Our national agency supplies small workshops and technical colleges with automation under a framework tender. They need a six-axis collaborative robot arm, with a force sensor and a two-finger gripper, for light handling and assembly beside people.

1. Volume: 4,000 arms a year. Middle price class.
2. Payload 5 kg at the tool face, tool included, with its centre of mass up to 100 mm from the face. With our gripper, parts up to 2 kg are held 220 mm from the face.
3. Reach 850 mm from the base axis to the tool face, tool pointing down. Repeatability 0.1 mm.
4. Every axis turns 360° each way at up to 180°/s, on two-shift duty.
5. The arm weighs at most 22 kg without tool and table adapter, for lifting by two people.
6. Foot, with cable entry, within 220 mm square. It fits tables with four M8 holes on a 160 mm square, and pedestals with four M8 on a 132 mm circle and two 8 mm dowels 120 mm apart.
7. Tool face to ISO 9409-1-50-4-M6. The sensor weighs 0.65 kg, the gripper 1.0 kg. Together they need 24 V, 0.6 A, two inputs, two outputs and a data pair at an eight-pin M8 socket.
8. Supply from our control cabinet: 48 V, fused at 8 A, with an RS-485 pair. About 200 W in normal use.
9. If power fails at standstill, the tool face sinks no more than 30 mm. One person can then free any axis without power; covers may come off.
10. No single electrical fault may keep an axis driven or its brake released.
11. Protection IP54. No supply or data cable runs along the outside of the arm.
12. A technician exchanges any joint on site with hand tools.
13. The maker is a machine builder with a foundry and a turning shop. It can pay for only a few large moulds and dies, and assembles by hand at benches.

## Design

**What the load asks of each axis**

1. **Load cases.** The shoulder sees the worst case. With the arm stretched flat, the load's centre lies 425 + 392 + 205 = 1,022 mm out: 5 × 9.81 × 1.02 = 50 N m. The arm's own weight adds about 60 N m, an estimate to be checked on the first arm. The elbow sees 5 × 9.81 × 0.598 = 29 N m from the load alone. Wrist 1 sees 5 × 9.81 × 0.205 = 10 N m, plus about 1 N m for the last joint. On a level table the base only accelerates the arm.

2. **Two joint sizes.** The large joint is rated 107 N m (150 peak) and drives base, shoulder and elbow. The small one is rated 11 N m (28 peak) and drives the wrists. A middle size would suit the elbow better, but needs its own casting die, lid mould and board. The small joint can't carry the elbow's 29 N m, even at its peak. The elbow is therefore heavier than its load needs.

**Full turns without a fork**

3. **Links side by side.** A forked elbow supports its pivot on both sides, but the fork stops the fold. Here each joint carries the next link on one face. The upper tube runs 136 mm beside the base axis, and the forearm steps back 121.5 mm.

4. **Offset wrist.** Three axes through one point would simplify the control, but need drives nested in each other. Three equal joints, 94.65 mm apart, use one housing design.

5. **Lengths.** Upper arm 425 mm and forearm 392.25 mm. With the wrist step, a tool pointing down reaches 425 + 392.25 + 94.65 = 912 mm in the arm's plane.

**Torque without backlash**

6. **Strain wave gears, 101 to 1.** One arc minute of backlash in a planetary gear would already move the tool 0.27 mm at 912 mm. The hat-type unit has no such play, leaves a hollow centre and brings its own crossed roller bearing. The bearing's tilting capacity must be confirmed with the supplier.

7. **Frameless motors.** 180°/s needs 3,030 rpm. The large motor, 85 mm across with a 26 mm stack, gives 1.6 N m continuously. At an estimated 76% gear efficiency that is 1.6 × 101 × 0.76 = 123 N m, so the gear sets the rating. A wrist at 11 N m needs 0.14 N m of its motor's 0.25.

8. **Shaft bearings.** Two 6806 bearings (6803 in the wrists) carry the rotor. A 150 N spring (50 N) outweighs the cam's estimated thrust of 120 N (40 N), so the rings stay on their shoulders.

9. **Two encoders per joint.** One reads the motor. The other, absolute at 19 bits, reads the output through a tube that passes through the motor shaft. One step is 0.01 mm at 912 mm. Both rings lie in one plane under the drive board.

**Holding the arm when power goes**

10. **Pin and star, not a magnet brake.** The large clutch is clamped by 131 N, and a magnet brake would have to pull such a force off its linings. Here a four-armed star sits between two linings on the motor shaft, and a spring of 1.2 to 1.65 N lifts a pin into its path. A small solenoid holds the pin down. The large joints have two such pins, 135° apart round the shaft, so that an arm meets one or the other every eighth of a turn: with a single pin the tool face could sink about 45 mm, and 30 are allowed.

11. **Slip torque.** 2 × 0.4 × 131 N × 18.1 mm = 1.9 N m, or 191 N m at the joint. It holds the 110 N m of load and arm, yet slips in a hard stop. As the gear's peak is 157 N m, its supplier must confirm how many such stops it bears. A support ring of 0.8 to 1.2 mm trims it.

12. **The star's own spin** can't slip away; it strikes the pin. The arms widen toward the hub, and in the large joints each pin's bronze guide sits in a polyurethane buffer.

**Structure and joints that come apart**

13. **Arm tubes in 6063.** The upper tube is 86 × 3 mm, the forearm 75 × 2.5 mm. I allow 250 N m for a brake stop. At the upper tube's bored seat that gives 250 / 14.5 cm³ = 17 MPa, at the forearm's up to 250 / 9.1 cm³ = 27 MPa, tripled at the pin hole; 6063-T6 yields at about 170. The upper tube's glue sees 250 N m / (π × 40.25² × 19 mm) = 2.6 MPa. A pin clocks each end while the glue sets.

14. **Keyholed flanges.** Hexagon screws stay in the port, the flange passes over their heads and twists home. A spanner reaches them through a 4 mm seam; the large heads with washers stand 3.6 mm high. One dog-point screw fixes the angle. Twelve M4 on the 102 mm circle hold 12 × 3.75 kN × 0.12 × 51 mm = 275 N m by friction. The 70 mm circle at the upper tube's ends gives only 189 N m, so there the dog point has to help.

15. **Sealing.** A PTFE ring closes the seam and slides back for the spanner. A rubber band covers it. O-rings seal the pilots and foam gaskets the lids.

**Wires through turning joints**

16. **Twist, no slip rings.** Four wires (48 V, ground and the data pair) run from board to board through the hollow shafts. They are laid at mid-travel and tied on both sides of each joint. A loop under each wrist lid gives 245 mm of free length: 360° / 0.245 m, about 1,500° per metre. Base and shoulder have about 206 mm, which makes it 1,750°.

17. **Boards.** Each joint has its own drive board. A second processor checks encoders and currents, and either one can remove the torque and drop the pins. The tool flange holds a board that makes 24 V, 0.6 A.

18. **Power limit.** 150 N m at 180°/s would take 471 W, and the 8 A fuse doesn't allow it. The controller keeps the arm within 350 W, so peak torque is available only below full speed.

**Making**

- Base, housings and elbow adapter: A356, gravity die cast, then machined. At 32,000 castings a year, five dies replace a great deal of milling from solid. They ask for 1.5° draft and 1.5 mm stock. The elbow adapter needs a sand core for its bent cable way.
- Housing bores for gear, stator and rear bearing open toward one mouth, so one lathe set-up keeps them in line.
- Flanges and adapter plates: turned 6061. Arm tubes: sawn from drawn tube and bored.
- Motor shafts: C45, turned, hardened at the gear end and ground.
- Lids: PC-ABS, injection moulded, two moulds for six lids.
- Stars and pressure washers: blanked in compound dies.
- Slide rings: turned PTFE. Flat rings: moulded NBR.
- Bought: gears, motors, bearings, seals, linings, wave springs, encoders, solenoids, screws, sensor and gripper.

**Assembly and service**

1. Bond the stator into the housing. Build the rotor on its shaft, with the tube bearing pressed in first.
2. From the output side, fit rotor, adapter plate, gear, slide ring and output flange with its cable tube.
3. From the lid side, fit each pin with its guide, then brake stack, encoder rings and board.
4. Couple base and shoulder joints on the bench. Bolt down the base, then build outward to the tool flange.
5. Thread, plug and tie the wires. Stretch on the bands, close the lids and mount the tool.
6. For service, open the lids, unplug the wires, move band and slide ring aside, take out the dog-point screw, loosen the hexagon screws and untwist the joint. The encoder rings are bonded, so a worn joint is exchanged whole.

**Check against the brief**

- Volume: the dies and moulds suit 4,000 a year. Price: not costed; quotes for bought parts, five casting dies and two lid moulds are needed.
- Payload 5 kg: at the limit, to be tested. With the tool down at 850 mm, the shoulder needs at most 5 × 9.81 × 0.85 + 60 = 102 N m of 107. Stretched flat it needs about 110, which the gear can't bear as an average, so the arm mustn't work there all the time. Wrist 1 needs about 11 of 11; if it averages more in use, it needs a larger gear. A 5 kg part on top of sensor and gripper would ask about 130 N m of the shoulder with the arm stretched flat: above the motor's 123 and the gear's average limit.
- Gripped 2 kg part: wrist 1 needs an estimated 9.8 N m of 11; to be tested.
- Reach: met, 912 mm against 850. Repeatability: to be tested.
- Travel: missed on the assembled arm. Each joint by itself turns 360° each way, but when the elbow folds beyond about 160° (an estimate) the wrist meets the base joint, and a table stops the shoulder. There are no hard stops, so the controller must keep the links apart. A forearm that clears the base joint would need a much wider step and load the bearings more: may shoulder and elbow turn less than 360° once the arm is assembled?
- Speed and duty: to be tested. The large motors run with a weakened field above 2,400 rpm, and the wires' twisting life is unproven. The gears' life on two shifts has to be worked out with their supplier.
- Mass: the budget is 18.4 kg and the sum of the pieces nearer 20. That is less than a tenth under 22, so not shown until the first arm is weighed; if it is too heavy, the large housings must get lighter.
- Foot: met, 190 × 193 mm with the gland, of 220 square. A 190 mm square mounting plate fits the tables, the bare base the pedestals.
- Tool face: met, with four M6 and a 6 mm dowel on a 50 mm circle, a 63 mm spigot and a 31.5 mm recess. Socket: it has the lines asked for, but its 0.6 A leaves no reserve; to be tested.
- Supply: planned within the 8 A fuse, at 350 W / 48 V = 7.3 A. 200 W in use: to be tested.
- Sinking: to be tested; the sum is 26 mm with the arm stretched flat under full load. An eighth of a motor turn is 0.45° at shoulder and elbow, which gives 11 mm, and a quarter turn at wrist 1 gives 2. The clutch then slips while it stops the falling arm: without gear friction, up to 0.45° × 110 / (191 − 110) = 0.6° at the shoulder, or 10 mm, and an estimated 3 mm at elbow and wrist 1. If heat or wear takes a tenth off the slip torque, the sum rises to 29 mm, so that loss has to be measured. With a single pin in each large joint it would be 25 mm before the clutch slips and 20 more at the shoulder. Each of the two pins has as long to rise at speed as a single one, but stops in motion have to be tested too.
- Freeing an axis: missed until the arm has a prop. With the lid off, a finger on the solenoid's tail lowers the pin (in the large joints two fingers, one for each pin), but the arm's weight clamps the pin and has to be held meanwhile. At the shoulder that is up to 110 / 0.94 = 117 N at the tool face, so a prop with a screw foot must come with the arm, to lift the weight off the pin and let the link down slowly. Its length for tables and pedestals has to be worked out.
- Single fault: countered by two switches in series for each brake coil and a gate supply that the second processor switches; not shown without a fault analysis of the boards, and to be tested.
- IP54: to be tested. Supply and data wires inside: met; only the short tool cables are outside.
- Exchange on site: hand tools suffice; to be tried by a technician.
- Beside people: not shown. With the arm stretched out, one axis alone can move the tool face at 3 m/s, and several together faster, so speeds that keep a contact within ISO/TS 15066 have to be worked out, measured and set in the controller.

To the buyer: the model that follows has no prop yet. We won't release the arm for work beside people until the prop is made, prop and brakes are tried, the boards' faults analysed, and contact forces measured. The travel needs only your answer.

design.py (build123d, millimetres) builds the pieces and their assembly, and ends with product, the parts list, where each made piece names the folder of its shop programs. Its other words: bodies: what moves as one, the first standing still; joins: how the copies of a body hold; joints: a tree, each at 0 in the pose drawn; stops: copies that meet at the end of a range; loops: pins that close a linkage; couples: gears, screws, belts and cables; springs: their two ends; order: each copy with the way it comes from, and how far; show: about six seconds of the product at work; stands: false if it is held, hung or bolted down; mounted: what a wall, door or bench holds; carries: the load of its use; yearly: how many are made in a year; spec: the ratings, loads, sizes and flows of such a product; drives: what moves each axis; tools: tool points with their payload; harnesses: wires and cables with their ends, holds and runs, cut to length. Part 1 of 3:

FILE: design.py
"""Six-axis collaborative arm, 5 kg payload and 850 mm reach, with a force sensor and a two-finger gripper."""

import math
from functools import cache

from build123d import *


# ---------------------------------------------------------------- skeleton
SHOULDER_HEIGHT = 89.2  # mounting face to axis 2
UPPER_ARM = 425  # axis 2 to axis 3
FOREARM = 392.25  # axis 3 to axis 4
WRIST_OFFSET = 109.15  # axis 5 beside axis 1
WRIST_STEP = 94.65  # axis 4 to axis 6
TOOL_REACH = 82.3  # axis 5 to the tool face
AXES = ["base", "shoulder", "elbow", "wrist 1", "wrist 2", "wrist 3"]
POSE = [0, -25, 132, 17, 90, 10]
TRAVEL = 360  # each way, on every axis; the controller keeps the links clear of each other and of the table
SPEED = 180  # 3030 rpm at the motors; the large ones run with a weakened field above 2400
RATIO = 101  # flexspline held, circular spline as the output


# ---------------------------------------------------------------- the two joint sizes
# A joint's frame: origin where its axis crosses the port's, +z to the lid, +x out of the port.
class LARGE:
    name = "Large"
    r, port_r, blend, taper = 59, 57.5, 10, 0  # barrel, side port, the blend between them, and the port's taper
    out, port = 65.5, 70.5  # origin to output face and to port face
    rim_z, rim_tilt = 39, 20  # slanted rim under the lid
    top, knee, crown = 68.5, (-52, 57, 54), (-41, 47, 44)  # lid: height; back, front and side of its shoulder and its flat top
    flange_t = 3  # silver rim of the output flange
    post_front, post_back = 49, 45  # lid screws from the axis
    m, screws, bolt_r = 4, 12, 51  # screw circle of the port
    pilot_r, hex_length, thread_depth, eye_d, twist = 45, 10, 9, 8.8, 9  # pilot and keyholes
    pilot_h, hub_t, lock_z = 8, 7, 5  # below the port face: pilot, output flange's hub, alignment screw
    lock = (5, 16, 3.5, 2.5, 2.5)  # alignment screw, ISO 4028: thread, length, dog point, its length, key
    wall, pot_r, shelf_t = 4, 46, 12  # barrel wall, motor pot and the shelf that joins them
    gear, gear_r, gear_bolt_r, gear_screw = 25, 55, 51, 35  # hat-type strain wave unit
    spline_r, spline_t, spline_bolt_r, spline_screws, spline_screw, web = 42.5, 9, 38.5, 16, 25, 4.5  # circular spline on the output flange
    pitch_r, race_t, hat_t, roller, cam_t = 31.75, 21, 3, 9, 9  # inside the gear
    plate_t, hub_r, groove_r = 4, 25, 46.5  # adapter plate
    seal, inner_seal = (30, 40, 7), (26, 34, 4)  # lip seals on each side of the cam
    stator_r, stack, winding, winding_r, gap_r, rotor_bore_r = 42.5, 26, 5.5, 40.3, 31.5, 25.5  # frameless motor
    winding_room, plate_recess = 1, 2  # round the potted winding ends; the front one dips into the adapter plate
    roof, post_h = 2, 8.5  # over the rear bearing's spring; cast posts for the lid's standoffs
    bearing, tube_bearing = (30, 42, 7), (20, 27, 4)  # 6806 and 6704
    bearing_spring, brake_spring = (35, 41.6, 0.6, 2), (30.4, 42, 0.45, 2.1)  # wave springs: bore, outside, sheet, height
    nose_r, nose_flats, rear_flats, shaft_bore_r = 14, 26.5, 29, 11.25  # motor shaft
    tip_d = 23.5  # where the inner seal's lead-in starts, DIN 3760
    clip = (28.6, 1.5, 3.5, 5, 4.2)  # DIN 471: groove, thickness, width, lug, gap
    tube_bore_r = 8.5  # cable tube
    star_r, arm_tip, arm_fillet = 31.2, 4, 15  # brake star
    pin_angles = (112.5, 247.5)  # brake pins: an arm of the star meets one or the other every eighth of a turn
    backing_w, buffer_t = 22, 2  # the block behind the pin's guide, and the buffer between them
    track_r = 17.5  # border between the two encoder tracks
    board_r, notch_x, notch_w = 51, 42, 40  # drive board and its cable notch
    mount_r, mount_angles = 38, (80, 200, 340)  # the board's own posts
    sockets = {"tube": (-39, 22.5, -30), "port": (10, 29, -30), "motor": (15, -25, 0), "wrist": (32, 0, 0)}  # on the drive board: x, y, heading
    ties = {"tube": (-13.5, 7.8, -30), "port": (36, 14, -30), "wrist": (15.5, 0, 180)}  # bridges for cable ties, likewise
    window_y, window_d, window_rise = -13, 12, 3  # way out of the pot for the motor leads
    rated, peak = 107, 150  # the gear's limit on average, and the controller's; the motor gives 1.6 N m without end


class SMALL:
    name = "Small"
    r, port_r, blend, taper = 38.5, 37.5, 7, 0
    out, port = 47.5, WRIST_STEP - 47.5
    rim_z, rim_tilt = 26.5, 20
    top, knee, crown = 56.5, (-34, 36, 35), (-25, 28, 27)
    flange_t = 2
    post_front, post_back = 28.5, 27.5
    m, screws, bolt_r = 3, 8, 31.5
    pilot_r, hex_length, thread_depth, eye_d, twist = 27, 8, 7.5, 7, 12
    pilot_h, hub_t, lock_z = 7, 6, 4.5
    lock = (4, 12, 2.5, 2, 2)
    wall, pot_r, shelf_t = 3.5, 28.5, 9.5
    gear, gear_r, gear_bolt_r, gear_screw = 14, 35, 32, 25
    spline_r, spline_t, spline_bolt_r, spline_screws, spline_screw, web = 25, 6, 22, 8, 16, 3.5
    pitch_r, race_t, hat_t, roller, cam_t = 17.8, 14, 2.5, 6, 6.5
    plate_t, hub_r, groove_r = 3.5, 15.5, 28.5
    seal, inner_seal = (17, 25, 4), (14, 20, 3)
    stator_r, stack, winding, winding_r, gap_r, rotor_bore_r = 25, 8, 4, 23.4, 17.5, 13
    winding_room, plate_recess = 2.5, 0
    roof, post_h = 3, 11.5
    bearing, tube_bearing = (17, 26, 5), (10, 15, 3)  # 6803 and 6700
    bearing_spring, brake_spring = (21.4, 25.6, 0.35, 1.4), (17.2, 24, 0.2, 2.1)
    nose_r, nose_flats, rear_flats, shaft_bore_r = 7.75, 14.5, 16.3, 5.5
    tip_d = 12
    clip = (16.2, 1, 2.3, 3.8, 3.3)
    tube_bore_r = 4.2
    star_r, arm_tip, arm_fillet = 21.7, 3, 8
    pin_angles = (112.5,)
    backing_w, buffer_t = 16, 0  # the light star needs no buffer
    track_r = 11
    board_r, notch_x, notch_w = 32.5, 26, 26
    mount_r, mount_angles = 28.5, (82, 202, 322)
    sockets = {"tube": (-21.5, 12, -30), "port": (13, 15.5, -90), "motor": (15, -14, 0)}
    ties = {"tube": (-8.7, 5, -30), "port": (22, 3, 0)}
    window_y, window_d, window_rise = -9, 8, 2
    rated, peak = 11, 28  # the gear's limits; the motor gives 0.25 and 0.7 N m


class NECK(LARGE):
    """The large joint as shoulder and elbow have it: its casting necks down to the upper tube."""
    name = "Neck"
    port_r, blend, taper = 44, 12, 10
    flange_t, bolt_r, pilot_r, hex_length, twist = 4, 35, 30, 12, 13
    lock = (5, 12, 3.5, 2.5, 2.5)


SIZES = [LARGE] * 3 + [SMALL] * 3  # the elbow is as thick as the shoulder, since the gear for its 150 N m is 110 across

# ---------------------------------------------------------------- sizes that all joints share
SEAM = 4  # gap under the black band, through which a spanner reaches the hexagon screws
BAND_T, BAND_STRETCH = 1.6, 0.8
LID_WALL, LID_BEAD, LID_PROUD = 2.2, 3, 0.3
LID_RECESS_D, LID_BOSS_D = 7.3, 10.2
POST_ANGLE = 60  # front lid screws, each side of the port
LID_GAP, LID_SKIRT, LID_WASHER = 0.4, 0.6, (3.2, 7, 0.5)
LID_PANELS, LID_RELIEF = [(154, 17, 36), (180, 8, 48)], 0.5  # raised on the back of the small lids: angle, width, level of the top
GASKET_T, GASKET_W, GASKET_SEATED = 3, 3.1, 2  # closed-cell EPDM foam behind the lid's skirt
PLAY, PILOT_PLAY, PRESS, SEAT, BOND = 0.02, 0.06, 0.012, 0.003, 0.03  # on the radius: slip fits, pilots, press fits, k5 bearing seats, bonded seats
CENTRED = 0.005  # on the radius, H6 on h5: gear and adapter plate share one fine-turned bore, so the cam runs within 0.015 of the gear's axis
TUBE_FLOAT = 0.012  # on the radius, f7: the cable tube slides in its bearing as it grows with heat
LEAD_IN = 0.5
SEAL_LEAD_IN, LAND_RELIEF, LAND_RAMP = 25, 0.05, (0.3, 1.2)  # the main seal's land, h11, lies under the bearing's bore, so the ring passes it untouched
SHAFT_NOSE, SHAFT_GAP = 1.5, 0.5  # the motor shaft's tip below the output face, and the room under it
BUSH_BORE, BUSH_D, BUSH_HEAD, BUSH_SHANK = 6, 10.4, 2, 4  # bell mouths on the wrists' cable tubes
PILOT = 3.5  # centring length of circular spline and sensor
SLIDE_RING_T, SLIDE_RING_GRIP = 1.3, 2
O_RING, O_GROOVE_W, O_GROOVE_D = 1, 1.5, 0.8
PILOT_GROOVE = (-0.7 - O_GROOVE_W, -0.7)
AIR_GAP = 0.6
RIB_W = 9  # cast ribs and posts round the motor pot
COLLAR_TOP, FRICTION_T, STAR_T, PRESSURE_T, STAR_ARMS = 2.2, 0.8, 2, 0.8, 4  # brake stack above the deck
ARM_FLANK, STAR_PLAY = 20, 0.1  # each side of a star's arm, which widens toward the hub; the star's play on the shaft
WAVE_TURNS, WAVE_CRESTS, WAVE_FITTED, WAVE_FREE = 3, 3.5, 2, 5.2  # brake springs
SUPPORT_T = 1  # hard ring between spring and circlip, picked from 0.8 to 1.2 when the slip torque is measured: 3% for each 0.1
PIN_D, PIN_SUNK, PIN_STROKE, PIN_CATCH = 8, 7.5, 2.5, 2.2  # brake pin
PIN_STEM_D, PIN_HEAD, PIN_TOP, PIN_BORE_D = 3, 2.2, 13, 5  # the head clears the star by 0.8 and catches it by 1.7
GUIDE_D, GUIDE_SUNK, GUIDE_TOP, GUIDE_STEM_D = 11, 8, 8, 3.2  # the pin's bronze guide, below and above the deck
GUIDE_WINDOW, GUIDE_WINDOW_Z, STAR_GAP = 4, 2, 0.5  # the star's arms pass through its window
BACKING_T, BACKING_H = 12.3, 6  # cast block behind the guide, which takes the star's blow at its own level
BUFFER_SQUEEZE = 0.1  # on the radius, inside and outside, so that the buffer centres the guide
SPRING_D, SPRING_WIRE, SPRING_COILS, SPRING_FITTED, SPRING_FREE = 4.5, 0.35, 11, GUIDE_SUNK, 16.5  # 1.2 N with the pin up, 1.65 N with it down
SOLENOID_D, SOLENOID_H, SOLENOID_NOSE, SOLENOID_M, SOLENOID_HOLE, SOLENOID_PINS = 13, 14, 5.4, 6, 6.2, 16
TAIL_D, TAIL_PROUD = 3, 4  # with the lid off and no power, a finger on each plunger's tail frees the brake
STANDOFF, POST_STUD, POST_AF, POST_NOTCH = 25, 6, 5.5, 8  # the lid's standoffs pass the board without touching it
MOUNT_H, MOUNT_D, MOUNT_SEAT, MOUNT_THREAD = 20, 7.5, 5, 13  # cast posts under the board, reamed and tapped
SHOULDER_SCREW = (4, 6, 7, 7, 3)  # it locates the board and its read heads: shoulder, its length, length of the M3, head, its height
MOUNT_FREE, MOUNT_HOLE, MOUNT_SLOT = 4.5, 4.1, 5.1  # in the board, post by post: a clearance hole, a locating hole, and a slot that points at it
TIE_SLOT, TIE_BRIDGE = (3.2, 1.4), 3
BOARD_T, BOARD_HOLE = 1.6, 3.2
HEAD, HEAD_GAP, HEAD_ANGLES = (4, 8, 2), 0.5, (90, 0)  # encoder read heads, output and motor
STOCK, SKIM, DRAFT = 1.5, 1.2, 1.5  # machining stock, spot faces and draft of the castings
CAST_CORNER, SPOT_D = 2, 10
THREAD = {3: 0.5, 4: 0.7, 5: 0.8, 6: 1, 8: 1.25, 12: 1.5}
CLEARANCE = {3: 3.4, 4: 4.5, 5: 5.5, 6: 6.6}
SOCKET_HEAD = {3: (5.5, 2.5), 4: (7, 3), 5: (8.5, 4), 6: (10, 5), 8: (13, 6)}  # ISO 4762: head, key
HEXAGON_HEAD = {3: (5.5, 2, 0.5), 4: (7, 2.8, 0.8)}  # ISO 10644: across flats, height, captive washer
SLOPE = math.tan(math.radians(DRAFT))

for s in (LARGE, SMALL):  # levels along the axis, from the output to the lid
    s.seal_r, s.seal_t = s.seal[1] / 2, s.seal[2]
    s.shaft_tip = -s.out - SHAFT_NOSE
    s.mouth = -s.out + s.flange_t + SEAM
    s.spline_z = -s.out + s.web
    s.race_z = s.spline_z + s.spline_t + 1
    s.plate_z = s.race_z + s.race_t + s.hat_t
    s.shelf_z = s.plate_z + s.plate_t
    s.gear_thread = s.race_z + s.gear_screw - s.shelf_z + 1.2
    s.front_z = s.shelf_z - s.bearing[2]
    s.seal_z = s.front_z - 1.5 - s.seal_t
    s.stack_z = s.shelf_z - s.plate_recess + s.winding_room + s.winding
    s.rear_z = s.stack_z + s.stack + s.winding + s.winding_room
    s.window_z = s.rear_z + s.window_rise
    s.roof_z = s.rear_z + s.bearing[2] + s.bearing_spring[3]
    s.deck = s.roof_z + s.roof
    s.star_z = s.deck + COLLAR_TOP + FRICTION_T
    s.pressure_z = s.star_z + STAR_T + FRICTION_T
    s.support_z = s.pressure_z + PRESSURE_T + WAVE_FITTED
    s.clip_z = s.support_z + SUPPORT_T
    s.shaft_end = s.deck + 14.5
    s.post_z = s.deck + s.post_h
    s.board_z = s.deck + MOUNT_H
    s.track_z = s.board_z - HEAD[2] - HEAD_GAP
    s.post_top = s.post_z + STANDOFF
    s.shaft_r, s.seat_r, s.tube_r = s.bearing[0] / 2, s.bearing[1] / 2, s.tube_bearing[0] / 2
    s.slide_r = s.r - 2
    s.friction_r = s.brake_spring[1] / 2
    s.pin_r = s.star_r + PIN_D / 2 - PIN_CATCH
    s.backing_r, s.guide_seat_d = s.star_r + 2 * STAR_GAP, GUIDE_D + 2 * s.buffer_t
for s in (LARGE, NECK, SMALL):
    s.lock_r = s.port_r - 1.5

UPPER_OFFSET = LARGE.port + LARGE.out  # upper tube beside axis 1
FOREARM_STEP = UPPER_OFFSET + WRIST_STEP - WRIST_OFFSET  # forearm back from the upper tube

# ---------------------------------------------------------------- base, links and tool
PLATE_W, PLATE_T, PLATE_CORNER, PLATE_HOLES, PLATE_HOLE_D = 190, 12, 6, 160, 9
BASE_R, BASE_H, BASE_FOOT = 74.5, SHOULDER_HEIGHT - LARGE.out, 8
BASE_SLOPE = [(BASE_R - 0.4, 12), (BASE_R - 3, 14.5), (LARGE.port_r + 2.5, 17.5), (LARGE.port_r + 0.2, 19.5)]
BASE_RELIEF = [(0, 0.5), (40, 0.5), (44, -STOCK)]  # under the floor
BASE_ROOM = [(LARGE.pilot_r - STOCK, BASE_H + STOCK), (LARGE.pilot_r - STOCK - 1, 4.5, CAST_CORNER), (0, 4.5)]
EARTHS, EARTH_Z, EARTH_M, EARTH_LUG = [(-18, -4), (18, -4)], 10.5, 4, 0.8  # bosses on the floor for the earth core and the cable's screen
BASE_BOLT_R, BASE_BOLT_D, BASE_POCKET, BASE_FLARE = 66, 8.5, 15, 55  # the bolts' pockets flare open to each side
BASE_DOWEL_R, BASE_DOWEL_D, BASE_DOWEL = 60, 8, 16
BASE_SLOT, BASE_DOWEL_DEPTH = 10, BASE_DOWEL / 2 + 1  # one dowel locates the base in a hole, the other clocks it in a slot that points at the first
BOSS_W, BOSS_H, BOSS_REACH, GLAND_Z, GLAND_M, CABLE_D = 26, 20, 76, 10, 12, 6.5  # cable boss at the back
UPPER_TUBE_R, UPPER_TUBE_WALL = 43, 3
UPPER_SLIDE_R, UPPER_BAND = UPPER_TUBE_R - 1, NECK.flange_t + SEAM  # at each end a black ring covers the flange's rim and its screws
PLUG, PLUG_WALL, TUBE_SKIM = 25, 4, 0.25  # bonded spigots, in seats that are bored in the tubes' ends
FORE_TUBE_R, FORE_TUBE_WALL = 37.5, 2.5
TUBE_PIN_D, TUBE_PIN, TUBE_PIN_Z = 3, 6, 8.5
UPPER_SEAT, FORE_SEAT = UPPER_TUBE_R - UPPER_TUBE_WALL + TUBE_SKIM, FORE_TUBE_R - FORE_TUBE_WALL + TUBE_SKIM
TUBE_FLANGE, FOREARM_FLANGE = (NECK, UPPER_SEAT, UPPER_SLIDE_R), (SMALL, FORE_SEAT, SMALL.r - 0.5)  # port, seat in the tube, radius of the rim
ELBOW_FACE, ELBOW_END = FOREARM_STEP - LARGE.out, 58
ELBOW_SHOULDER = ELBOW_END + SEAM  # the forearm tube starts beyond the seat of a black ring
TIE_X, TIE_Z, TIE_W = ELBOW_END + 14, -21, 5  # cast bridge for a cable tie
# Control sections of the elbow adapter: x and z on the outer bend, x and z on the inner bend, half width.
ELBOW_SKIN = [(-57.5, ELBOW_FACE + STOCK, 57.5, ELBOW_FACE + STOCK, 57.5), (-57.5, 2, 57.5, 46, 58), (-14, -38, 54, 38, 42), (ELBOW_END + STOCK, -38, ELBOW_END + STOCK, 38, 38)]
ELBOW_ROOM = [(-41.5, ELBOW_FACE, 41.5, ELBOW_FACE, 41.5), (-55, 6, 44, 42, 52), (-14, -35, 48, 32, 39), (ELBOW_END + 3, -30, ELBOW_END + 3, 30, 30)]
UPPER_TUBE = UPPER_ARM - 2 * (NECK.port + UPPER_BAND)
FORE_TUBE = FOREARM - ELBOW_SHOULDER - SMALL.port - SMALL.flange_t - SEAM
TOOL_H = TOOL_REACH - SMALL.out
TOOL_PILOT_D, TOOL_PILOT_H, TOOL_RECESS_D, TOOL_RECESS_H, TOOL_BOLT_R, TOOL_M, TOOL_DOWEL_D = 63, 6.5, 31.5, 6.2, 25, 6, 6  # ISO 9409-1-50-4-M6
TOOL_LEDGE, TOOL_FLOOR, TOOL_WELL_R, TOOL_BOARD_R, TOOL_SCREW_R = 15, 12, 17.5, 25.5, 21  # room for the tool board
TOOL_PINS = [("TOOL_A", "white"), ("TOOL_B", "brown"), ("DI1", "green"), ("DI0", "yellow"), ("+24V", "grey"), ("DO1", "pink"), ("DO0", "blue"), ("GND", "red")]
TOOL_SOCKETS, TOOL_TIE = {"bus": (-18, 0), "tool": (8, 0)}, (-4, 0, 180)  # on the tool board
TOOL_SOCKET_Z, TOOL_SOCKET_X, TOOL_SOCKET_M, TOOL_SOCKET_H, TOOL_FLAT = 24, 36, 8, 8, 15
TOOL_NUT_AF, TOOL_NUT_T, TOOL_KEY = 10, 2.5, 0.9
SENSOR_R, SENSOR_H, SENSOR_BOLT_R, SENSOR_FLOOR = 54, 33, 45, 9
SENSOR_BLOCK, SENSOR_BLOCK_Z, SENSOR_BLOCK_ANGLE = (18, 22, 20), -21, -50  # cable outlet, half sunk in its side
COUPLING_R, COUPLING_T = 51, 4
PALM = [(0, 38, 38), (-20, 38, 38), (-34, 36, 41), (-52, 31, 44), (-72, 25, 44), (-92, 19, 39)]  # gripper body: level, half depth, half width
FINGER_PIVOTS, FINGER_LINK, FINGER_OPEN, FINGER_TRAVEL = [(32, -72), (15, -83)], 95, 34, 38
LINK_W, LINK_T, LINK_PIN, TIP_T, TIP_LENGTH, PAD_T = 10, 14, 4, 24, 42, 2

UP = (Align.CENTER, Align.CENTER, Align.MIN)
DOWN = (Align.CENTER, Align.CENTER, Align.MAX)


# ---------------------------------------------------------------- sketches and patterns
def corners(profile):
    """The points of an outline; a third number on a point is the size of its chamfer."""
    points = []
    for before, point, after in zip(profile[-1:] + profile[:-1], profile, profile[1:] + profile[:1]):
        if len(point) == 2:
            points.append(point)
        else:
            for other in (before, after):
                share = point[2] / math.dist(point[:2], other[:2])
                points.append((point[0] + (other[0] - point[0]) * share, point[1] + (other[1] - point[1]) * share))
    return points


def half_section(profile):
    """A sketch to revolve about Z, from (radius, z) points."""
    with BuildSketch(Plane.XZ) as sketch:
        Polygon(*corners(profile), align=None)
    return sketch.sketch


def sleeve(inner, outer, z, length, edge=0):
    return [(r, h, edge) if edge else (r, h) for r, h in ((inner, z), (outer, z), (outer, z + length), (inner, z + length))]


def turned(profile):
    with BuildPart() as piece:
        revolve(half_section(profile), Axis.Z)
    return piece.part


def flowing(rows, weights):
    """A smooth body lofted along oval control sections, each square to the XZ plane: (x, z) of its two crossings, and its half width."""
    arc, skin, ends = [1, math.sqrt(0.5), 1], [], ([], [])
    for along, across in ((1, 1), (-1, 1), (-1, -1), (1, -1)):
        net = []
        for x0, z0, x1, z1, half in rows:
            middle, long, side = Vector(x0 + x1, 0, z0 + z1) / 2, Vector(x0 - x1, 0, z0 - z1) * along / 2, Vector(0, half * across, 0)
            net.append([middle + long, middle + long + side, middle + side][::along * across])
        skin.append(Face.make_bezier_surface(net, [[weight * share for share in arc] for weight in weights]))
        for end, points in zip(ends, (net[0], net[-1])):
            end.append(Edge.make_bezier(*points, weights=arc))
    return Solid(Shell(skin + [Face(Wire(end)) for end in ends]))


def polar(radius, angle):
    return radius * math.cos(math.radians(angle)), radius * math.sin(math.radians(angle))


def circle(radius, count, start=0):
    return [polar(radius, start + 360 * k / count) for k in range(count)]


def level(points, z):
    return [Pos(x, y, z) for x, y in points]


def port_circle(s, turn=0):
    return circle(s.bolt_r, s.screws, 180 / s.screws + turn)


def gear_circle(s):
    return circle(s.gear_bolt_r, s.screws, 180 / s.screws)


def spline_circle(s):
    return circle(s.spline_bolt_r, s.spline_screws)


def posts(s):
    return [polar(s.post_front, POST_ANGLE), polar(s.post_back, 180), polar(s.post_front, -POST_ANGLE)]


def mounts(s):
    return [polar(s.mount_r, angle) for angle in s.mount_angles]


def radial(r, z):
    """A place on the -x side of a round piece; its z points outward."""
    return Pos(-r, 0, z) * Rot(0, -90, 0)


def lock_place(s):
    """The alignment screw's outer end, when its dog point is home in the pilot."""
    return radial(s.pilot_r - PILOT_PLAY - s.lock[3] + s.lock[1], -s.lock_z)


def pin_places(s, z):
    return [Rot(0, 0, angle) * Pos(s.pin_r, 0, z) for angle in s.pin_angles]


def head_places(s):
    """Radius and angle of the read heads over the output track and the motor track."""
    return list(zip((s.track_r - HEAD[0] / 2, s.track_r + HEAD_GAP + HEAD[0] / 2), HEAD_ANGLES))


def rim_plane(s, lift=0):
    return Plane(Pos(0, 0, s.rim_z) * Rot(0, -s.rim_tilt, 0)).offset(lift)


def port_face(s):
    return Location(Plane((s.port, 0, 0), x_dir=(0, 0, 1), z_dir=(1, 0, 0)))


def drill_depth(m, depth):
    return depth + 2 * THREAD[m]


def drill_point(d):
    return d / 2 / math.tan(math.radians(70))


@cache
def drilled(d, depth):
    return turned([(0, -depth - drill_point(d)), (d / 2, -depth), (d / 2, 0), (0, 0)])


@cache
def tapped(m, depth):
    """A blind tapped hole below z = 0."""
    core, bottom = m - THREAD[m], -drill_depth(m, depth)
    return turned([(0, bottom - drill_point(core)), (core / 2, bottom), (core / 2, -depth), (m / 2, -depth), (m / 2, 0), (0, 0)])


@cache
def reamed(d, depth):
    core, bottom = d - 0.2, -depth - 1
    return turned([(0, bottom - drill_point(core)), (core / 2, bottom), (core / 2, -depth), (d / 2, -depth), (d / 2, 0), (0, 0)])


@cache
def lock_cutter(s):
    """Spot face and thread of a port's alignment screw."""
    with BuildPart() as cutter:
        with Locations(radial(s.lock_r, -s.lock_z)):
            Cylinder(s.lock[0] / 2 + 1, BASE_R - LARGE.lock_r, align=UP)
            Cylinder(s.lock[0] / 2, s.lock_r - s.pilot_r + 1, align=DOWN)
    return cutter.part


@cache
def dog_hole(s, depth):
    """The one hole in a pilot that takes the dog point: the flange fits one way, and can't twist back out of its keyholes"""
    with BuildPart() as cutter:
        with Locations(radial(s.pilot_r, -s.lock_z)):
            Cylinder(s.lock[2] / 2 + 0.05, depth, align=DOWN)
    return cutter.part


@cache
def port_cutter(s):
    """What is machined off a port: its face at z = 0, pilot bore, screw circle and alignment screw."""
    floor = -s.pilot_h - 1
    with BuildPart() as cutter:
        revolve(half_section([(0, floor), (s.pilot_r, floor), (s.pilot_r, 0, LEAD_IN), (s.r + 8, 0), (s.r + 8, 2 * STOCK), (0, 2 * STOCK)]), Axis.Z)
        with Locations(*port_circle(s)):
            add(tapped(s.m, s.thread_depth))
        add(lock_cutter(s))
    return cutter.part


def tie_slots(ties):
    with BuildSketch() as slots:
        with Locations(*[Pos(x, y) * Rot(0, 0, heading) for x, y, heading in ties]):
            with GridLocations(0, TIE_BRIDGE + TIE_SLOT[1], 1, 2):
                SlotOverall(*TIE_SLOT)
    return slots.sketch


@cache
def keyholes(s):
    with BuildSketch() as holes:
        for seat, middle, eye in zip(port_circle(s), port_circle(s, s.twist / 2), port_circle(s, s.twist)):
            SlotArc(Edge.make_three_point_arc(seat, middle, eye), CLEARANCE[s.m])
        with Locations(*port_circle(s, s.twist)):
            Circle(s.eye_d / 2)
    return holes.sketch


# ---------------------------------------------------------------- joint housing and lid
@cache
def housing_skin(s):
    with BuildPart() as skin:
        Cylinder(s.r, 4 * s.r, rotation=(0, 0, 180))
        with BuildSketch(Plane.YZ):
            Circle(s.port_r + s.port * math.tan(math.radians(s.taper)))
        extrude(amount=2 * s.r, taper=s.taper)
        fillet([e for e in skin.edges() if e.geom_type not in (GeomType.LINE, GeomType.CIRCLE)], s.blend)
        split(bisect_by=Plane.XY.offset(s.mouth - STOCK))
        split(bisect_by=Plane.YZ.offset(s.port + STOCK), keep=Keep.BOTTOM)
        split(bisect_by=rim_plane(s, STOCK), keep=Keep.BOTTOM)
    return skin.part


def lid_room_profile(s):
    floor, inner = s.shelf_z + s.shelf_t, s.r - s.wall
    return [(0, floor), (inner - (s.r - floor) * SLOPE, floor, CAST_CORNER), (inner + 10 * SLOPE, s.r + 10), (0, s.r + 10)]


@cache
def motor_pot(s):
    """The pot on its shelf, with three posts for the lid, three for the board, the brake pins' backing and ribs to the wall"""
    foot, to_wall, top = s.shelf_z + s.shelf_t - 1, s.r - s.wall / 2, s.post_z + SKIM
    ribs = [(side * POST_ANGLE, min(s.post_front - RIB_W / 2, s.pot_r - 4), to_wall, top) for side in (1, -1)]
    ribs += [(angle, s.pot_r - 3, to_wall, s.deck) for angle in s.pin_angles]
    ribs += [(180, min(s.post_back - RIB_W / 2, s.pot_r - 2), s.post_back + RIB_W / 2 - 1, top)]
    webs = [angle - back for angle in s.mount_angles for back in (0, 11)] + [s.mount_angles[0] + 11] if s is SMALL else []  # there posts and backing share their feet
    ribs += [(angle, s.pot_r - 3, to_wall, rim_oval(s, s.r, -3)[1]) for angle in [180, *webs]]
    root = s.pot_r + (s.deck - foot) * SLOPE
    with BuildPart() as pot:
        revolve(half_section([(0, foot), (root + CAST_CORNER + 1, foot), (root, foot + CAST_CORNER + 1), (s.pot_r, s.deck), (0, s.deck)]), Axis.Z)
        for angle, start, end, z in ribs:
            with BuildSketch(Plane.XY.offset(z)):
                with PolarLocations((start + end) / 2, 1, angle):
                    RectangleRounded(end - start, RIB_W, 1)
            extrude(amount=foot - z, taper=-DRAFT)
        for angle in s.pin_angles:
            with BuildSketch(Plane.XY.offset(s.deck + BACKING_H)):
                with PolarLocations(s.backing_r + BACKING_T / 2, 1, angle):
                    RectangleRounded(BACKING_T, s.backing_w, 1)
            extrude(amount=foot - s.deck - BACKING_H, taper=-DRAFT)
        with Locations(*level(mounts(s), foot)):
            Cone(MOUNT_D / 2 + (s.board_z + SKIM - foot) * SLOPE, MOUNT_D / 2, s.board_z + SKIM - foot, align=UP)
    return pot.part


@cache
def port_room(s):
    """The cored cable way from the port to the room round the pot"""
    floor, mouth = s.shelf_z + s.shelf_t, s.pilot_r - STOCK
    with BuildPart() as room:
        with Locations(port_face(s) * Pos(0, 0, 2 * STOCK)):
            Cone(mouth - s.port * SLOPE, mouth, s.port, align=DOWN)
        revolve(half_section([(0, -s.out), (s.r, -s.out), (s.r, floor - 3), *corners(lid_room_profile(s))[1:]]), Axis.Z, mode=Mode.SUBTRACT)
    return room.part


def housing_bores(s):
    """Radius and floor of each bore from the mouth inward: slide ring, gear, stator, windings, rear bearing, shaft."""
    return [(s.slide_r, s.mouth + SEAM + SLIDE_RING_GRIP), (s.gear_r + CENTRED, s.shelf_z), (s.stator_r + BOND, s.stack_z + s.stack),
            (s.winding_r + 1, s.rear_z), (s.seat_r, s.roof_z), (s.bearing_spring[0] / 2, s.deck + STOCK)]


@cache
def gear_room(s):
    """The cored bores before they are machined"""
    z = s.mouth - 2 * STOCK
    profile = [(0, z)]
    for r, floor in [housing_bores(s)[k] for k in (1, 3)] + [(housing_bores(s)[5][0], s.deck + 2 * STOCK)]:
        profile += [(r - 1, z), (r - 1 - (floor - STOCK - z) * SLOPE, floor - STOCK)]
        z = floor - STOCK
    return turned(profile + [(0, z)])


@cache
def housing_casting(s):
    with BuildPart() as casting:
        add(housing_skin(s))
        revolve(half_section(lid_room_profile(s)), Axis.Z, mode=Mode.SUBTRACT)
        add(motor_pot(s))
        add(port_room(s), mode=Mode.SUBTRACT)
        add(gear_room(s), mode=Mode.SUBTRACT)
    return casting.part


def lead_root(s):
    """The leads leave the winding's rear face, so they go ahead of the stator into its seat and out through the window"""
    return math.sqrt(((s.gap_r + s.winding_r) / 2) ** 2 - s.window_y**2), s.window_y, s.rear_z - s.winding_room


def window_end(s):
    return round(lead_root(s)[0] - 3.5)


def housing_profile(s):
    bores, z = [(0, s.mouth - 1), (s.slide_r + 1, s.mouth - 1), (s.slide_r + 1, s.mouth)], s.mouth
    for k, (r, floor) in enumerate(housing_bores(s)):
        bores += [(r, z, LEAD_IN) if k in (0, 1, 2, 4) else (r, z), (r, floor)]
        z = floor
    return bores + [(0, z)]


def housing(s):
    with BuildPart() as piece:
        add(housing_casting(s))
        split(bisect_by=Plane.XY.offset(s.mouth))
        with BuildSketch(rim_plane(s)):
            Circle(2 * s.r)
            Circle(s.r - s.wall - 1.5, mode=Mode.SUBTRACT)
        extrude(amount=MOUNT_H, mode=Mode.SUBTRACT)
        revolve(half_section(housing_profile(s)), Axis.Z, mode=Mode.SUBTRACT)
        with Locations(port_face(s)):
            add(port_cutter(s), mode=Mode.SUBTRACT)
        with Locations(*level(gear_circle(s), s.shelf_z)):
            add(tapped(s.m, s.gear_thread), rotation=(180, 0, 0), mode=Mode.SUBTRACT)
        with Locations(*level(posts(s), s.post_z)):
            Cylinder(SPOT_D / 2, 2 * SKIM, align=UP, mode=Mode.SUBTRACT)
            add(tapped(3, POST_STUD + 1), mode=Mode.SUBTRACT)
        with Locations(*level(mounts(s), s.board_z)):
            Cylinder(SPOT_D / 2, 2 * SKIM, align=UP, mode=Mode.SUBTRACT)
            add(reamed(SHOULDER_SCREW[0], MOUNT_SEAT), mode=Mode.SUBTRACT)
            add(tapped(3, MOUNT_THREAD), mode=Mode.SUBTRACT)
        with Locations(*pin_places(s, s.deck - GUIDE_SUNK)):
            Cylinder(s.guide_seat_d / 2, GUIDE_SUNK + GUIDE_TOP, align=UP, mode=Mode.SUBTRACT)
        with Locations(Pos(window_end(s), s.window_y, s.window_z) * Rot(0, 90, 0)):
            Cylinder(s.window_d / 2, s.port, align=UP, mode=Mode.SUBTRACT)
    return piece.part


def make_large_housing():
    return housing(LARGE)


def make_neck_housing():
    return housing(NECK)


def make_small_housing():
    return housing(SMALL)


def rim_oval(s, r, lift):
    tilt = math.radians(s.rim_tilt)
    z, rise = s.rim_z + lift / math.cos(tilt), r * math.tan(tilt)
    return -r, z - rise, r, z + rise, r


def lid_dome(s, wall):
    """From the slanted rim over a rounded shoulder to the flat top; with a wall, the inside."""
    foot = rim_oval(s, s.r - 0.7 - wall, 0 if wall > 0 else LID_BEAD - wall)
    knee = (s.knee[0] + wall, s.top - wall - 0.5, s.knee[1] - wall, s.top - wall - 0.5, s.knee[2] - wall)
    crown = (s.crown[0], s.top - wall, s.crown[1], s.top - wall, s.crown[2])
    return flowing([foot, knee, crown], [1, 2.2, 1])


def lid_panel(s, angle, width, top):
    with BuildPart() as panel:
        with BuildSketch(Plane.YZ.rotated((0, 0, angle))):
            Trapezoid(width + 2 * top * SLOPE, top, 90 - DRAFT, align=(Align.CENTER, Align.MIN))
        extrude(amount=s.r + 1)
        add(lid_dome(s, -LID_RELIEF), mode=Mode.INTERSECT)
    return panel.part


@cache
def lid_skin(s):
    with BuildPart() as skin:
        add(flowing([rim_oval(s, s.r + LID_PROUD, LID_GAP), rim_oval(s, s.r + LID_PROUD - 0.05, LID_BEAD + 1)], [1, 1]))
        add(lid_dome(s, 0))
        if s is SMALL:
            for panel in LID_PANELS:
                add(lid_panel(s, *panel))
        with Locations(*level(posts(s), s.post_top + LID_WALL)):
            Cone(LID_RECESS_D / 2, LID_RECESS_D / 2 + 0.5, 10, align=UP, mode=Mode.SUBTRACT)
    return skin.part


@cache
def lid_inside(s):
    """The hollow, less three bosses whose sockets centre the lid on its posts"""
    with BuildPart() as room:
        Cylinder(s.r - LID_SKIRT, 4 * s.r)  # the gasket's rebate
        split(bisect_by=rim_plane(s, LID_GAP / 2))
        split(bisect_by=rim_plane(s, GASKET_SEATED), keep=Keep.BOTTOM)
        add(lid_dome(s, LID_WALL))
        with Locations(*level(posts(s), s.post_top - 0.8)):
            Cone(LID_BOSS_D / 2, LID_BOSS_D / 2 + 1, 12, align=UP, mode=Mode.SUBTRACT)
            Cone(3.6, 3.3, 0.8, align=UP)
            Cylinder(CLEARANCE[3] / 2, 0.8 + LID_WALL, align=UP)
    return room.part


def lid(s):
    with BuildPart() as piece:
        add(lid_skin(s))
        add(lid_inside(s), mode=Mode.SUBTRACT)
    return piece.part


def make_large_lid():
    return lid(LARGE)


def make_small_lid():
    return lid(SMALL)


def lid_gasket(s):
    r, stretch = s.r - LID_SKIRT, 1 / math.cos(math.radians(s.rim_tilt))
    with BuildPart() as piece:
        with BuildSketch():
            Ellipse(r * stretch, r)
            Ellipse((r - GASKET_W) * stretch, r - GASKET_W, mode=Mode.SUBTRACT)
        extrude(amount=GASKET_T)
    return piece.part


def make_large_lid_gasket():
    return lid_gasket(LARGE)


def make_small_lid_gasket():
    return lid_gasket(SMALL)


# ---------------------------------------------------------------- output side of a joint
def flat_ring_profile(seat, width=SEAM):
    """Its bore is that of the slack ring."""
    return sleeve(seat - BAND_STRETCH, seat + BAND_T, 0.1, width - 0.3)


def make_large_flat_ring():
    return turned(flat_ring_profile(LARGE.slide_r))


def make_neck_flat_ring():
    return turned(flat_ring_profile(UPPER_SLIDE_R, UPPER_BAND))


def make_small_flat_ring():
    return turned(flat_ring_profile(SMALL.slide_r))


def slide_ring_profile(seat):
    """It is pushed back into the housing or tube while the spanner works"""
    return sleeve(seat - SLIDE_RING_T, seat + 4 * PRESS, 0.1, SEAM + SLIDE_RING_GRIP - 0.1, 0.3)


def make_large_slide_ring():
    return turned(slide_ring_profile(LARGE.slide_r))


def make_neck_slide_ring():
    return turned(slide_ring_profile(UPPER_SLIDE_R))


def make_small_slide_ring():
    return turned(slide_ring_profile(SMALL.slide_r))


def pilot_profile(s):
    """The spigot that enters a port, with the groove of its O-ring"""
    r, (low, high) = s.pilot_r - PILOT_PLAY, PILOT_GROOVE
    return [(r, -s.pilot_h, LEAD_IN), (r, low), (s.pilot_r - O_GROOVE_D, low), (s.pilot_r - O_GROOVE_D, high), (r, high), (r, 0)]


def output_flange_profile(s):
    """z = 0 lies on the neighbour's port; the circular spline sits in the recess, inside an O-ring, and the inner seal below it."""
    top, seat, groove, relief = s.web + PILOT, s.spline_r + PLAY, s.web + 0.7, s.web - 1
    skirt, seal, floor = s.spline_bolt_r + s.m + 0.3, s.inner_seal[1] / 2, relief - s.inner_seal[2]
    return [(s.tube_bore_r, -s.hub_t, 0.7), (skirt, -s.hub_t), (skirt, -s.pilot_h), *pilot_profile(s), (s.r - 1, 0, 0.3), (s.r - 1, s.flange_t, 0.3),
            (s.pilot_r, s.flange_t), (s.pilot_r, top, 0.3), (seat, top, LEAD_IN), (seat, groove + O_GROOVE_W), (s.spline_r + O_GROOVE_D, groove + O_GROOVE_W),
            (s.spline_r + O_GROOVE_D, groove), (seat, groove), (seat, s.web), (s.pitch_r + 1, s.web), (s.pitch_r + 1, relief),
            (seal, relief, 0.3), (seal, floor), (seal - 2, floor), (seal - 2, -SHAFT_NOSE - SHAFT_GAP), (s.tube_r + BOND, -SHAFT_NOSE - SHAFT_GAP, 0.3),
            (s.tube_r + BOND, 1 - s.hub_t), (s.tube_bore_r, 1 - s.hub_t)]


def output_flange(s):
    with BuildPart() as piece:
        revolve(half_section(output_flange_profile(s)), Axis.Z)
        extrude(keyholes(s), amount=s.flange_t, dir=(0, 0, 1), mode=Mode.SUBTRACT)
        with Locations(*spline_circle(s)):
            Cylinder(CLEARANCE[s.m] / 2, s.web, align=UP, mode=Mode.SUBTRACT)
            Cylinder(s.m, s.pilot_h, align=DOWN, mode=Mode.SUBTRACT)
        add(dog_hole(s, s.pilot_r - s.spline_bolt_r), mode=Mode.SUBTRACT)
    return piece.part


def make_large_output_flange():
    return output_flange(LARGE)


def make_small_output_flange():
    return output_flange(SMALL)


def cable_tube_profile(s):
    """Bonded into the output flange; it shields the wires and turns the output encoder's ring"""
    foot, end, seat = 1 - s.hub_t, s.out + s.track_z, s.tube_r - TUBE_FLOAT
    return [(s.tube_bore_r, foot), (seat, foot, 0.3), (seat, end, 0.25), (s.tube_bore_r, end, 0.3)]


def make_large_cable_tube():
    return turned(cable_tube_profile(LARGE))


def make_small_cable_tube():
    return turned(cable_tube_profile(SMALL))


def cable_bush_profile():
    shank = SMALL.tube_bore_r + 4 * PRESS
    return [(BUSH_BORE / 2 + 0.3, -BUSH_SHANK), (shank, -BUSH_SHANK, 0.4), (shank, 0), (BUSH_D / 2, 0), (BUSH_D / 2, BUSH_HEAD), (BUSH_BORE / 2, BUSH_HEAD), (BUSH_BORE / 2, 0)]


def make_cable_bush():
    """It keeps the wires off the metal at each mouth of a wrist's cable tube"""
    with BuildPart() as piece:
        revolve(half_section(cable_bush_profile()), Axis.Z)
        fillet(piece.edges().filter_by(GeomType.CIRCLE).group_by(Axis.Z)[-1].sort_by(SortBy.RADIUS)[0], 0.9 * BUSH_HEAD)
    return piece.part


# ---------------------------------------------------------------- adapter plate, motor shaft, brake and board
def adapter_plate_profile(s):
    lip, nose, rim, seat = s.seat_r - 1.4, s.seal_z - 0.5, s.gear_r, s.seat_r - CENTRED
    return [(s.seal_r, nose, LEAD_IN), (s.hub_r, nose, LEAD_IN), (s.hub_r, s.plate_z), (rim, s.plate_z, LEAD_IN), (rim, s.shelf_z, LEAD_IN),
            (seat, s.shelf_z, LEAD_IN), (seat, s.front_z), (lip, s.front_z), (lip, s.seal_z + s.seal_t), (s.seal_r, s.seal_z + s.seal_t)]


def winding_recess(s):
    return s.gap_r - s.winding_room, s.winding_r + s.winding_room


def adapter_plate(s):
    with BuildPart() as piece:
        revolve(half_section(adapter_plate_profile(s)), Axis.Z)
        if s.plate_recess:
            revolve(half_section(sleeve(*winding_recess(s), s.shelf_z - s.plate_recess, s.plate_recess)), Axis.Z, mode=Mode.SUBTRACT)
        for z in (s.plate_z, s.shelf_z - O_GROOVE_D):  # O-rings inside the screw circle keep grease in and water out
            revolve(half_section(sleeve(s.groove_r - O_GROOVE_W / 2, s.groove_r + O_GROOVE_W / 2, z, O_GROOVE_D)), Axis.Z, mode=Mode.SUBTRACT)
        with Locations(*level(gear_circle(s), s.shelf_z)):
            Hole(CLEARANCE[s.m] / 2)
    return piece.part


def make_large_adapter_plate():
    return adapter_plate(LARGE)


def make_small_adapter_plate():
    return adapter_plate(SMALL)


def motor_shaft_profile(s, stock=0):
    """From the inner seal's land over cam seat, seal land, front bearing, rotor and rear bearing to the circlip's groove; stock is left for grinding."""
    nose, step, seat, shoulder = s.spline_z, s.spline_z + s.cam_t, s.shaft_r + SEAT + stock, s.shaft_r + 1.3
    rotor, top, slot, pocket = s.rotor_bore_r - BOND, s.stack_z + s.stack, s.clip_z + s.clip[1] + 0.05, s.shaft_end - s.tube_bearing[2]
    inner, cam, land = s.inner_seal[0] / 2 + stock, s.nose_r + PRESS + stock, s.shaft_r - LAND_RELIEF + stock
    cone = (s.inner_seal[0] - s.tip_d) / 2 / math.tan(math.radians(SEAL_LEAD_IN))
    return [(s.shaft_bore_r, s.shaft_tip), (s.tip_d / 2 + stock, s.shaft_tip), (inner, s.shaft_tip + cone), (inner, nose), (cam, nose, 0.3), (cam, step),
            (land - LAND_RAMP[0], step), (land, step + LAND_RAMP[1]), (land, s.front_z - 1), (seat, s.front_z - 0.5), (seat, s.shelf_z), (shoulder, s.shelf_z),
            (shoulder, s.stack_z), (rotor, s.stack_z, LEAD_IN), (rotor, top), (s.rotor_bore_r + 1, top), (s.rotor_bore_r + 1, top + 2), (shoulder, top + 2),
            (shoulder, s.rear_z), (seat, s.rear_z), (seat, s.clip_z - 0.05), (s.clip[0] / 2, s.clip_z - 0.05), (s.clip[0] / 2, slot - 0.05), (seat, slot - 0.05),
            (seat, s.shaft_end, 0.3), (s.tube_bearing[1] / 2, s.shaft_end, 0.3), (s.tube_bearing[1] / 2, pocket), (s.shaft_bore_r, pocket)]

def motor_shaft(s):
    with BuildPart() as piece:
        revolve(half_section(motor_shaft_profile(s)), Axis.Z)
        with Locations(*level(circle(s.nose_flats / 2 + 2, 2), s.spline_z)):  # two flats drive the cam
            Box(4, 2 * s.nose_r, s.cam_t, align=UP, mode=Mode.SUBTRACT)
        with Locations(*level(circle(s.rear_flats / 2 + 2, 2), s.star_z + STAR_T)):  # and two the brake's pressure washer
            Box(4, 2 * s.shaft_r, s.shaft_end - s.star_z, align=UP, mode=Mode.SUBTRACT)
    return piece.part


def make_large_motor_shaft():
    return motor_shaft(LARGE)


def make_small_motor_shaft():
    return motor_shaft(SMALL)


def brake_collar_profile(s):
    foot, bore, top = s.rear_z + s.bearing[2], s.shaft_r + BOND, s.deck + COLLAR_TOP
    return [(bore, foot, 0.3), (s.shaft_r + 1.4, foot), (s.shaft_r + 1.4, top - 1.5), (s.friction_r, top - 1.5, 0.3), (s.friction_r, top), (bore, top, 0.3)]


def make_large_brake_collar():
    return turned(brake_collar_profile(LARGE))


def make_small_brake_collar():
    return turned(brake_collar_profile(SMALL))


def star_outline(s):
    """A hub as wide as the linings, and tapered arms that run into it without a notch."""
    length = s.star_r - STAR_PLAY - s.shaft_r
    root = s.arm_tip + 2 * length * math.tan(math.radians(ARM_FLANK))
    with BuildSketch() as outline:
        with PolarLocations(s.shaft_r + length / 2, STAR_ARMS, 180 / STAR_ARMS):
            Trapezoid(root, length, 90 - ARM_FLANK, rotation=-90)
        fillet([v for v in outline.vertices() if math.hypot(v.X, v.Y) > s.friction_r], STAR_T / 2)
        Circle(s.friction_r)
        fillet([v for v in outline.edges().filter_by(GeomType.LINE).vertices() if math.isclose(math.hypot(v.X, v.Y), s.friction_r)], s.arm_fillet)
    return outline.sketch


def brake_star(s):
    with BuildPart() as piece:
        extrude(star_outline(s), amount=STAR_T)
        Hole(s.shaft_r + STAR_PLAY)
    return piece.part


def make_large_brake_star():
    return brake_star(LARGE)


def make_small_brake_star():
    return brake_star(SMALL)


def pressure_washer(s):
    """Keyed to the shaft, so that the star slips on its two linings and nowhere else."""
    with BuildPart() as piece:
        Cylinder(s.friction_r, PRESSURE_T, align=UP)
        with BuildSketch():
            Circle(s.shaft_r + 0.05)
            Rectangle(s.rear_flats + 0.1, 2 * s.friction_r, mode=Mode.INTERSECT)
        extrude(amount=PRESSURE_T, mode=Mode.SUBTRACT)
    return piece.part


def make_large_pressure_washer():
    return pressure_washer(LARGE)


def make_small_pressure_washer():
    return pressure_washer(SMALL)


def brake_pin_profile():
    """Its thick end rises into the star's path; the arms pass its stem."""
    r, head = PIN_D / 2 - 0.05, PIN_SUNK + PIN_HEAD
    return [(PIN_BORE_D / 2, 0), (r, 0, LEAD_IN), (r, head, 0.1), (PIN_STEM_D / 2, head), (PIN_STEM_D / 2, PIN_SUNK + PIN_TOP, 0.3),
            (0, PIN_SUNK + PIN_TOP), (0, PIN_SUNK), (PIN_BORE_D / 2, PIN_SUNK)]


def make_brake_pin():
    return turned(brake_pin_profile())


def pin_guide_profile():
    """z = 0 is the deck. It backs the pin where the star strikes; its roof guides the stem and stops the raised pin, with or without the board."""
    r, roof = GUIDE_D / 2 + 1.5 * PRESS, PIN_HEAD + PIN_STROKE
    return [(PIN_D / 2, -GUIDE_SUNK, 0.3), (r, -GUIDE_SUNK, LEAD_IN), (r, GUIDE_TOP, 0.3), (GUIDE_STEM_D / 2, GUIDE_TOP), (GUIDE_STEM_D / 2, roof), (PIN_D / 2, roof)]


def guide_window_x():
    return PIN_CATCH + STAR_GAP - PIN_D / 2


def make_pin_guide():
    with BuildPart() as piece:
        revolve(half_section(pin_guide_profile()), Axis.Z)
        with Locations((guide_window_x() - GUIDE_D / 2, 0, GUIDE_WINDOW_Z)):  # the press tool clocks it by the window's flat
            Box(GUIDE_D, 2 * GUIDE_D, GUIDE_WINDOW, align=UP, mode=Mode.SUBTRACT)
    return piece.part


def guide_buffer_profile():
    inner, outer = GUIDE_D / 2 - BUFFER_SQUEEZE, LARGE.guide_seat_d / 2 + BUFFER_SQUEEZE
    return [(inner, -GUIDE_SUNK), (outer, -GUIDE_SUNK, LEAD_IN), (outer, BACKING_H), (inner, BACKING_H, LEAD_IN)]


def make_guide_buffer():
    """Polyurethane, 80 Shore A, drawn slack. It lines the guide's seat in a large joint, and takes up the star's own spin when the pin rises at speed."""
    with BuildPart() as piece:
        revolve(half_section(guide_buffer_profile()), Axis.Z)
        with Locations((LARGE.backing_r - LARGE.pin_r - GUIDE_D / 2, 0, 0)):  # flush with deck and backing; the press tool clocks it by this step
            Box(GUIDE_D, 2 * GUIDE_D, BACKING_H, align=UP, mode=Mode.SUBTRACT)
    return piece.part


def make_pin_spring():
    return turned(sleeve(SPRING_D / 2 - SPRING_WIRE, SPRING_D / 2, 0, SPRING_FITTED))


def drive_board_outline(s):
    with BuildSketch() as outline:
        Circle(s.board_r)
        with Locations((s.notch_x + s.board_r / 2, 0)):
            RectangleRounded(s.board_r, s.notch_w, 2, mode=Mode.SUBTRACT)
        with Locations(*[Pos(x, y) * Rot(0, 0, math.degrees(math.atan2(y, x))) * Pos(POST_NOTCH / 2, 0) for x, y in posts(s)]):
            SlotCenterToCenter(POST_NOTCH, POST_NOTCH, mode=Mode.SUBTRACT)
        Circle(s.tube_r + 2, mode=Mode.SUBTRACT)  # the board lifts off over the bus plug
    return outline.sketch


def drive_board(s):
    free, fixed, sliding = mounts(s)
    with BuildPart() as piece:
        extrude(drive_board_outline(s), amount=BOARD_T)
        extrude(tie_slots(s.ties.values()), amount=BOARD_T, mode=Mode.SUBTRACT)
        with BuildSketch():
            with Locations(free):
                Circle(MOUNT_FREE / 2)
            with Locations(fixed):
                Circle(MOUNT_HOLE / 2)
            with Locations(sliding):
                SlotOverall(MOUNT_SLOT, MOUNT_HOLE, rotation=math.degrees(math.atan2(sliding[1] - fixed[1], sliding[0] - fixed[0])))
        extrude(amount=BOARD_T, mode=Mode.SUBTRACT)
        with Locations(*pin_places(s, 0)):
            Hole(SOLENOID_HOLE / 2)
            with Locations(*circle(SOLENOID_PINS / 2, 2, 90)):
                Hole(0.5)
    return piece.part


def make_large_drive_board():
    return drive_board(LARGE)


def make_small_drive_board():
    return drive_board(SMALL)


# ---------------------------------------------------------------- base and links
def make_mounting_plate():
    with BuildPart() as piece:
        with BuildSketch():
            RectangleRounded(PLATE_W, PLATE_W, PLATE_CORNER)
        extrude(amount=PLATE_T)
        with GridLocations(PLATE_HOLES, PLATE_HOLES, 2, 2):
            Hole(PLATE_HOLE_D / 2)
        with Locations(*circle(BASE_BOLT_R, 4, 45)):
            Hole(4)  # M8
        with Locations(*circle(BASE_DOWEL_R, 2)):
            Hole(BASE_DOWEL_D / 2)
    return piece.part


@cache
def base_casting():
    top = BASE_H + STOCK
    with BuildPart() as casting:
        revolve(half_section([*BASE_RELIEF, (BASE_R, -STOCK), *BASE_SLOPE, (LARGE.port_r, top), *BASE_ROOM]), Axis.Z)
        with BuildSketch(Plane.XY.offset(-STOCK)):
            with Locations((0, BOSS_REACH + STOCK - BOSS_W / 2)):
                RectangleRounded(BOSS_W, BOSS_W, 3)
        extrude(amount=BOSS_H + STOCK, taper=DRAFT)
        with Locations(*level(EARTHS, EARTH_Z + SKIM)):
            Cone(7, 4.5, 8, align=DOWN)
    return casting.part


def make_base():
    with BuildPart() as piece:
        add(base_casting())
        split(bisect_by=Plane.XY)
        split(bisect_by=Plane.ZX.offset(BOSS_REACH), keep=Keep.BOTTOM)
        with Locations((0, 0, BASE_H)):
            add(port_cutter(LARGE), mode=Mode.SUBTRACT)
        with BuildSketch(Plane.XY.offset(BASE_FOOT)):
            with PolarLocations(BASE_BOLT_R, 4, 45):
                Polygon((0, 0), polar(2 * BASE_POCKET, -BASE_FLARE), polar(2 * BASE_POCKET, BASE_FLARE), align=None)
            offset(amount=BASE_POCKET / 2)
        extrude(amount=BASE_H, mode=Mode.SUBTRACT)
        with Locations(*circle(BASE_BOLT_R, 4, 45)):
            Hole(BASE_BOLT_D / 2)
        with Locations((-BASE_DOWEL_R, 0)):
            add(reamed(BASE_DOWEL_D, BASE_DOWEL_DEPTH), rotation=(180, 0, 0), mode=Mode.SUBTRACT)
        with BuildSketch():
            with Locations((BASE_DOWEL_R, 0)):
                SlotOverall(BASE_SLOT, BASE_DOWEL_D + PLAY)
        extrude(amount=BASE_DOWEL_DEPTH, mode=Mode.SUBTRACT)
        with Locations(*level(EARTHS, EARTH_Z)):
            Cylinder(6, 2 * SKIM, align=UP, mode=Mode.SUBTRACT)
            add(tapped(EARTH_M, 6.5), mode=Mode.SUBTRACT)
        with Locations(Pos(0, BOSS_REACH, GLAND_Z) * Rot(-90, 0, 0)):  # M12 x 1.5 for the gland
            Cylinder(GLAND_M / 2, 11, align=DOWN, mode=Mode.SUBTRACT)
            Cylinder((GLAND_M - THREAD[GLAND_M]) / 2, BOSS_REACH / 2, align=DOWN, mode=Mode.SUBTRACT)
    return piece.part


def end_flange_profile(s, seat, rim):
    """A keyholed rim, a neck that leaves the whole seam to the spanner, and a bonded plug that stops on the end of its seat"""
    plug, mouth = seat - 2 * BOND, s.flange_t + SEAM
    bore, neck, start, end = seat - TUBE_SKIM - PLUG_WALL, s.pilot_r - PLUG_WALL, mouth + SEAM + SLIDE_RING_GRIP, mouth + PLUG + 1
    return [(neck, -s.pilot_h, 1), *pilot_profile(s), (rim, 0, 0.3), (rim, s.flange_t), (s.pilot_r + 0.5, s.flange_t), (s.pilot_r + 0.5, start),
            (plug, start), (plug, end, 1), (bore, end, 1), (bore, start + 6), (neck, start + 6, 1)]


def end_flange(s, seat, rim):
    with BuildPart() as piece:
        revolve(half_section(end_flange_profile(s, seat, rim)), Axis.Z)
        extrude(keyholes(s), amount=s.flange_t, dir=(0, 0, 1), mode=Mode.SUBTRACT)
        add(dog_hole(s, PLUG_WALL + 1), mode=Mode.SUBTRACT)
        with Locations(radial(seat, s.flange_t + SEAM + TUBE_PIN_Z)):
            Cylinder(TUBE_PIN_D / 2, seat, align=DOWN, mode=Mode.SUBTRACT)
    return piece.part


def make_tube_flange():
    return end_flange(*TUBE_FLANGE)


def tube_seat(seat, end=0, inward=1):
    """The bored seat of a plug, from the tube's end inward."""
    return [(seat, end, LEAD_IN), (seat, end + inward * PLUG), (seat - TUBE_SKIM, end + inward * (PLUG + TUBE_SKIM))]


def tube_mouth(seat, ring, end=0, inward=1):
    """The same behind a recess for the slide ring."""
    floor = end + inward * (SEAM + SLIDE_RING_GRIP)
    return [(ring, end, 0.3), (ring, floor), (seat, floor, 0.3), *tube_seat(seat, end, inward)[1:]]


def upper_tube_profile():
    return [(UPPER_TUBE_R, 0), (UPPER_TUBE_R, UPPER_TUBE), *tube_mouth(UPPER_SEAT, UPPER_SLIDE_R, UPPER_TUBE, -1), *tube_mouth(UPPER_SEAT, UPPER_SLIDE_R)[::-1]]


def forearm_tube_profile():
    """z = 0 is its wrist end."""
    return [(FORE_TUBE_R, 0), (FORE_TUBE_R, FORE_TUBE), *tube_seat(FORE_SEAT, FORE_TUBE, -1), *tube_mouth(FORE_SEAT, SMALL.slide_r)[::-1]]


def arm_tube(profile):
    r, length = profile[1]
    with BuildPart() as piece:
        revolve(half_section(profile), Axis.Z)
        with Locations(radial(r, TUBE_PIN_Z), radial(r, length - TUBE_PIN_Z)):
            Cylinder(TUBE_PIN_D / 2, TUBE_PIN, align=DOWN, mode=Mode.SUBTRACT)
    return piece.part


def make_upper_tube():
    return arm_tube(upper_tube_profile())


@cache
def elbow_skin():
    with BuildPart() as skin:
        add(flowing(ELBOW_SKIN, [1] * 4))
        with Locations(Pos(ELBOW_END, 0, 0) * Rot(0, 90, 0)):
            Cylinder(FORE_TUBE_R, SEAM + PLUG + STOCK, align=UP)
    return skin.part
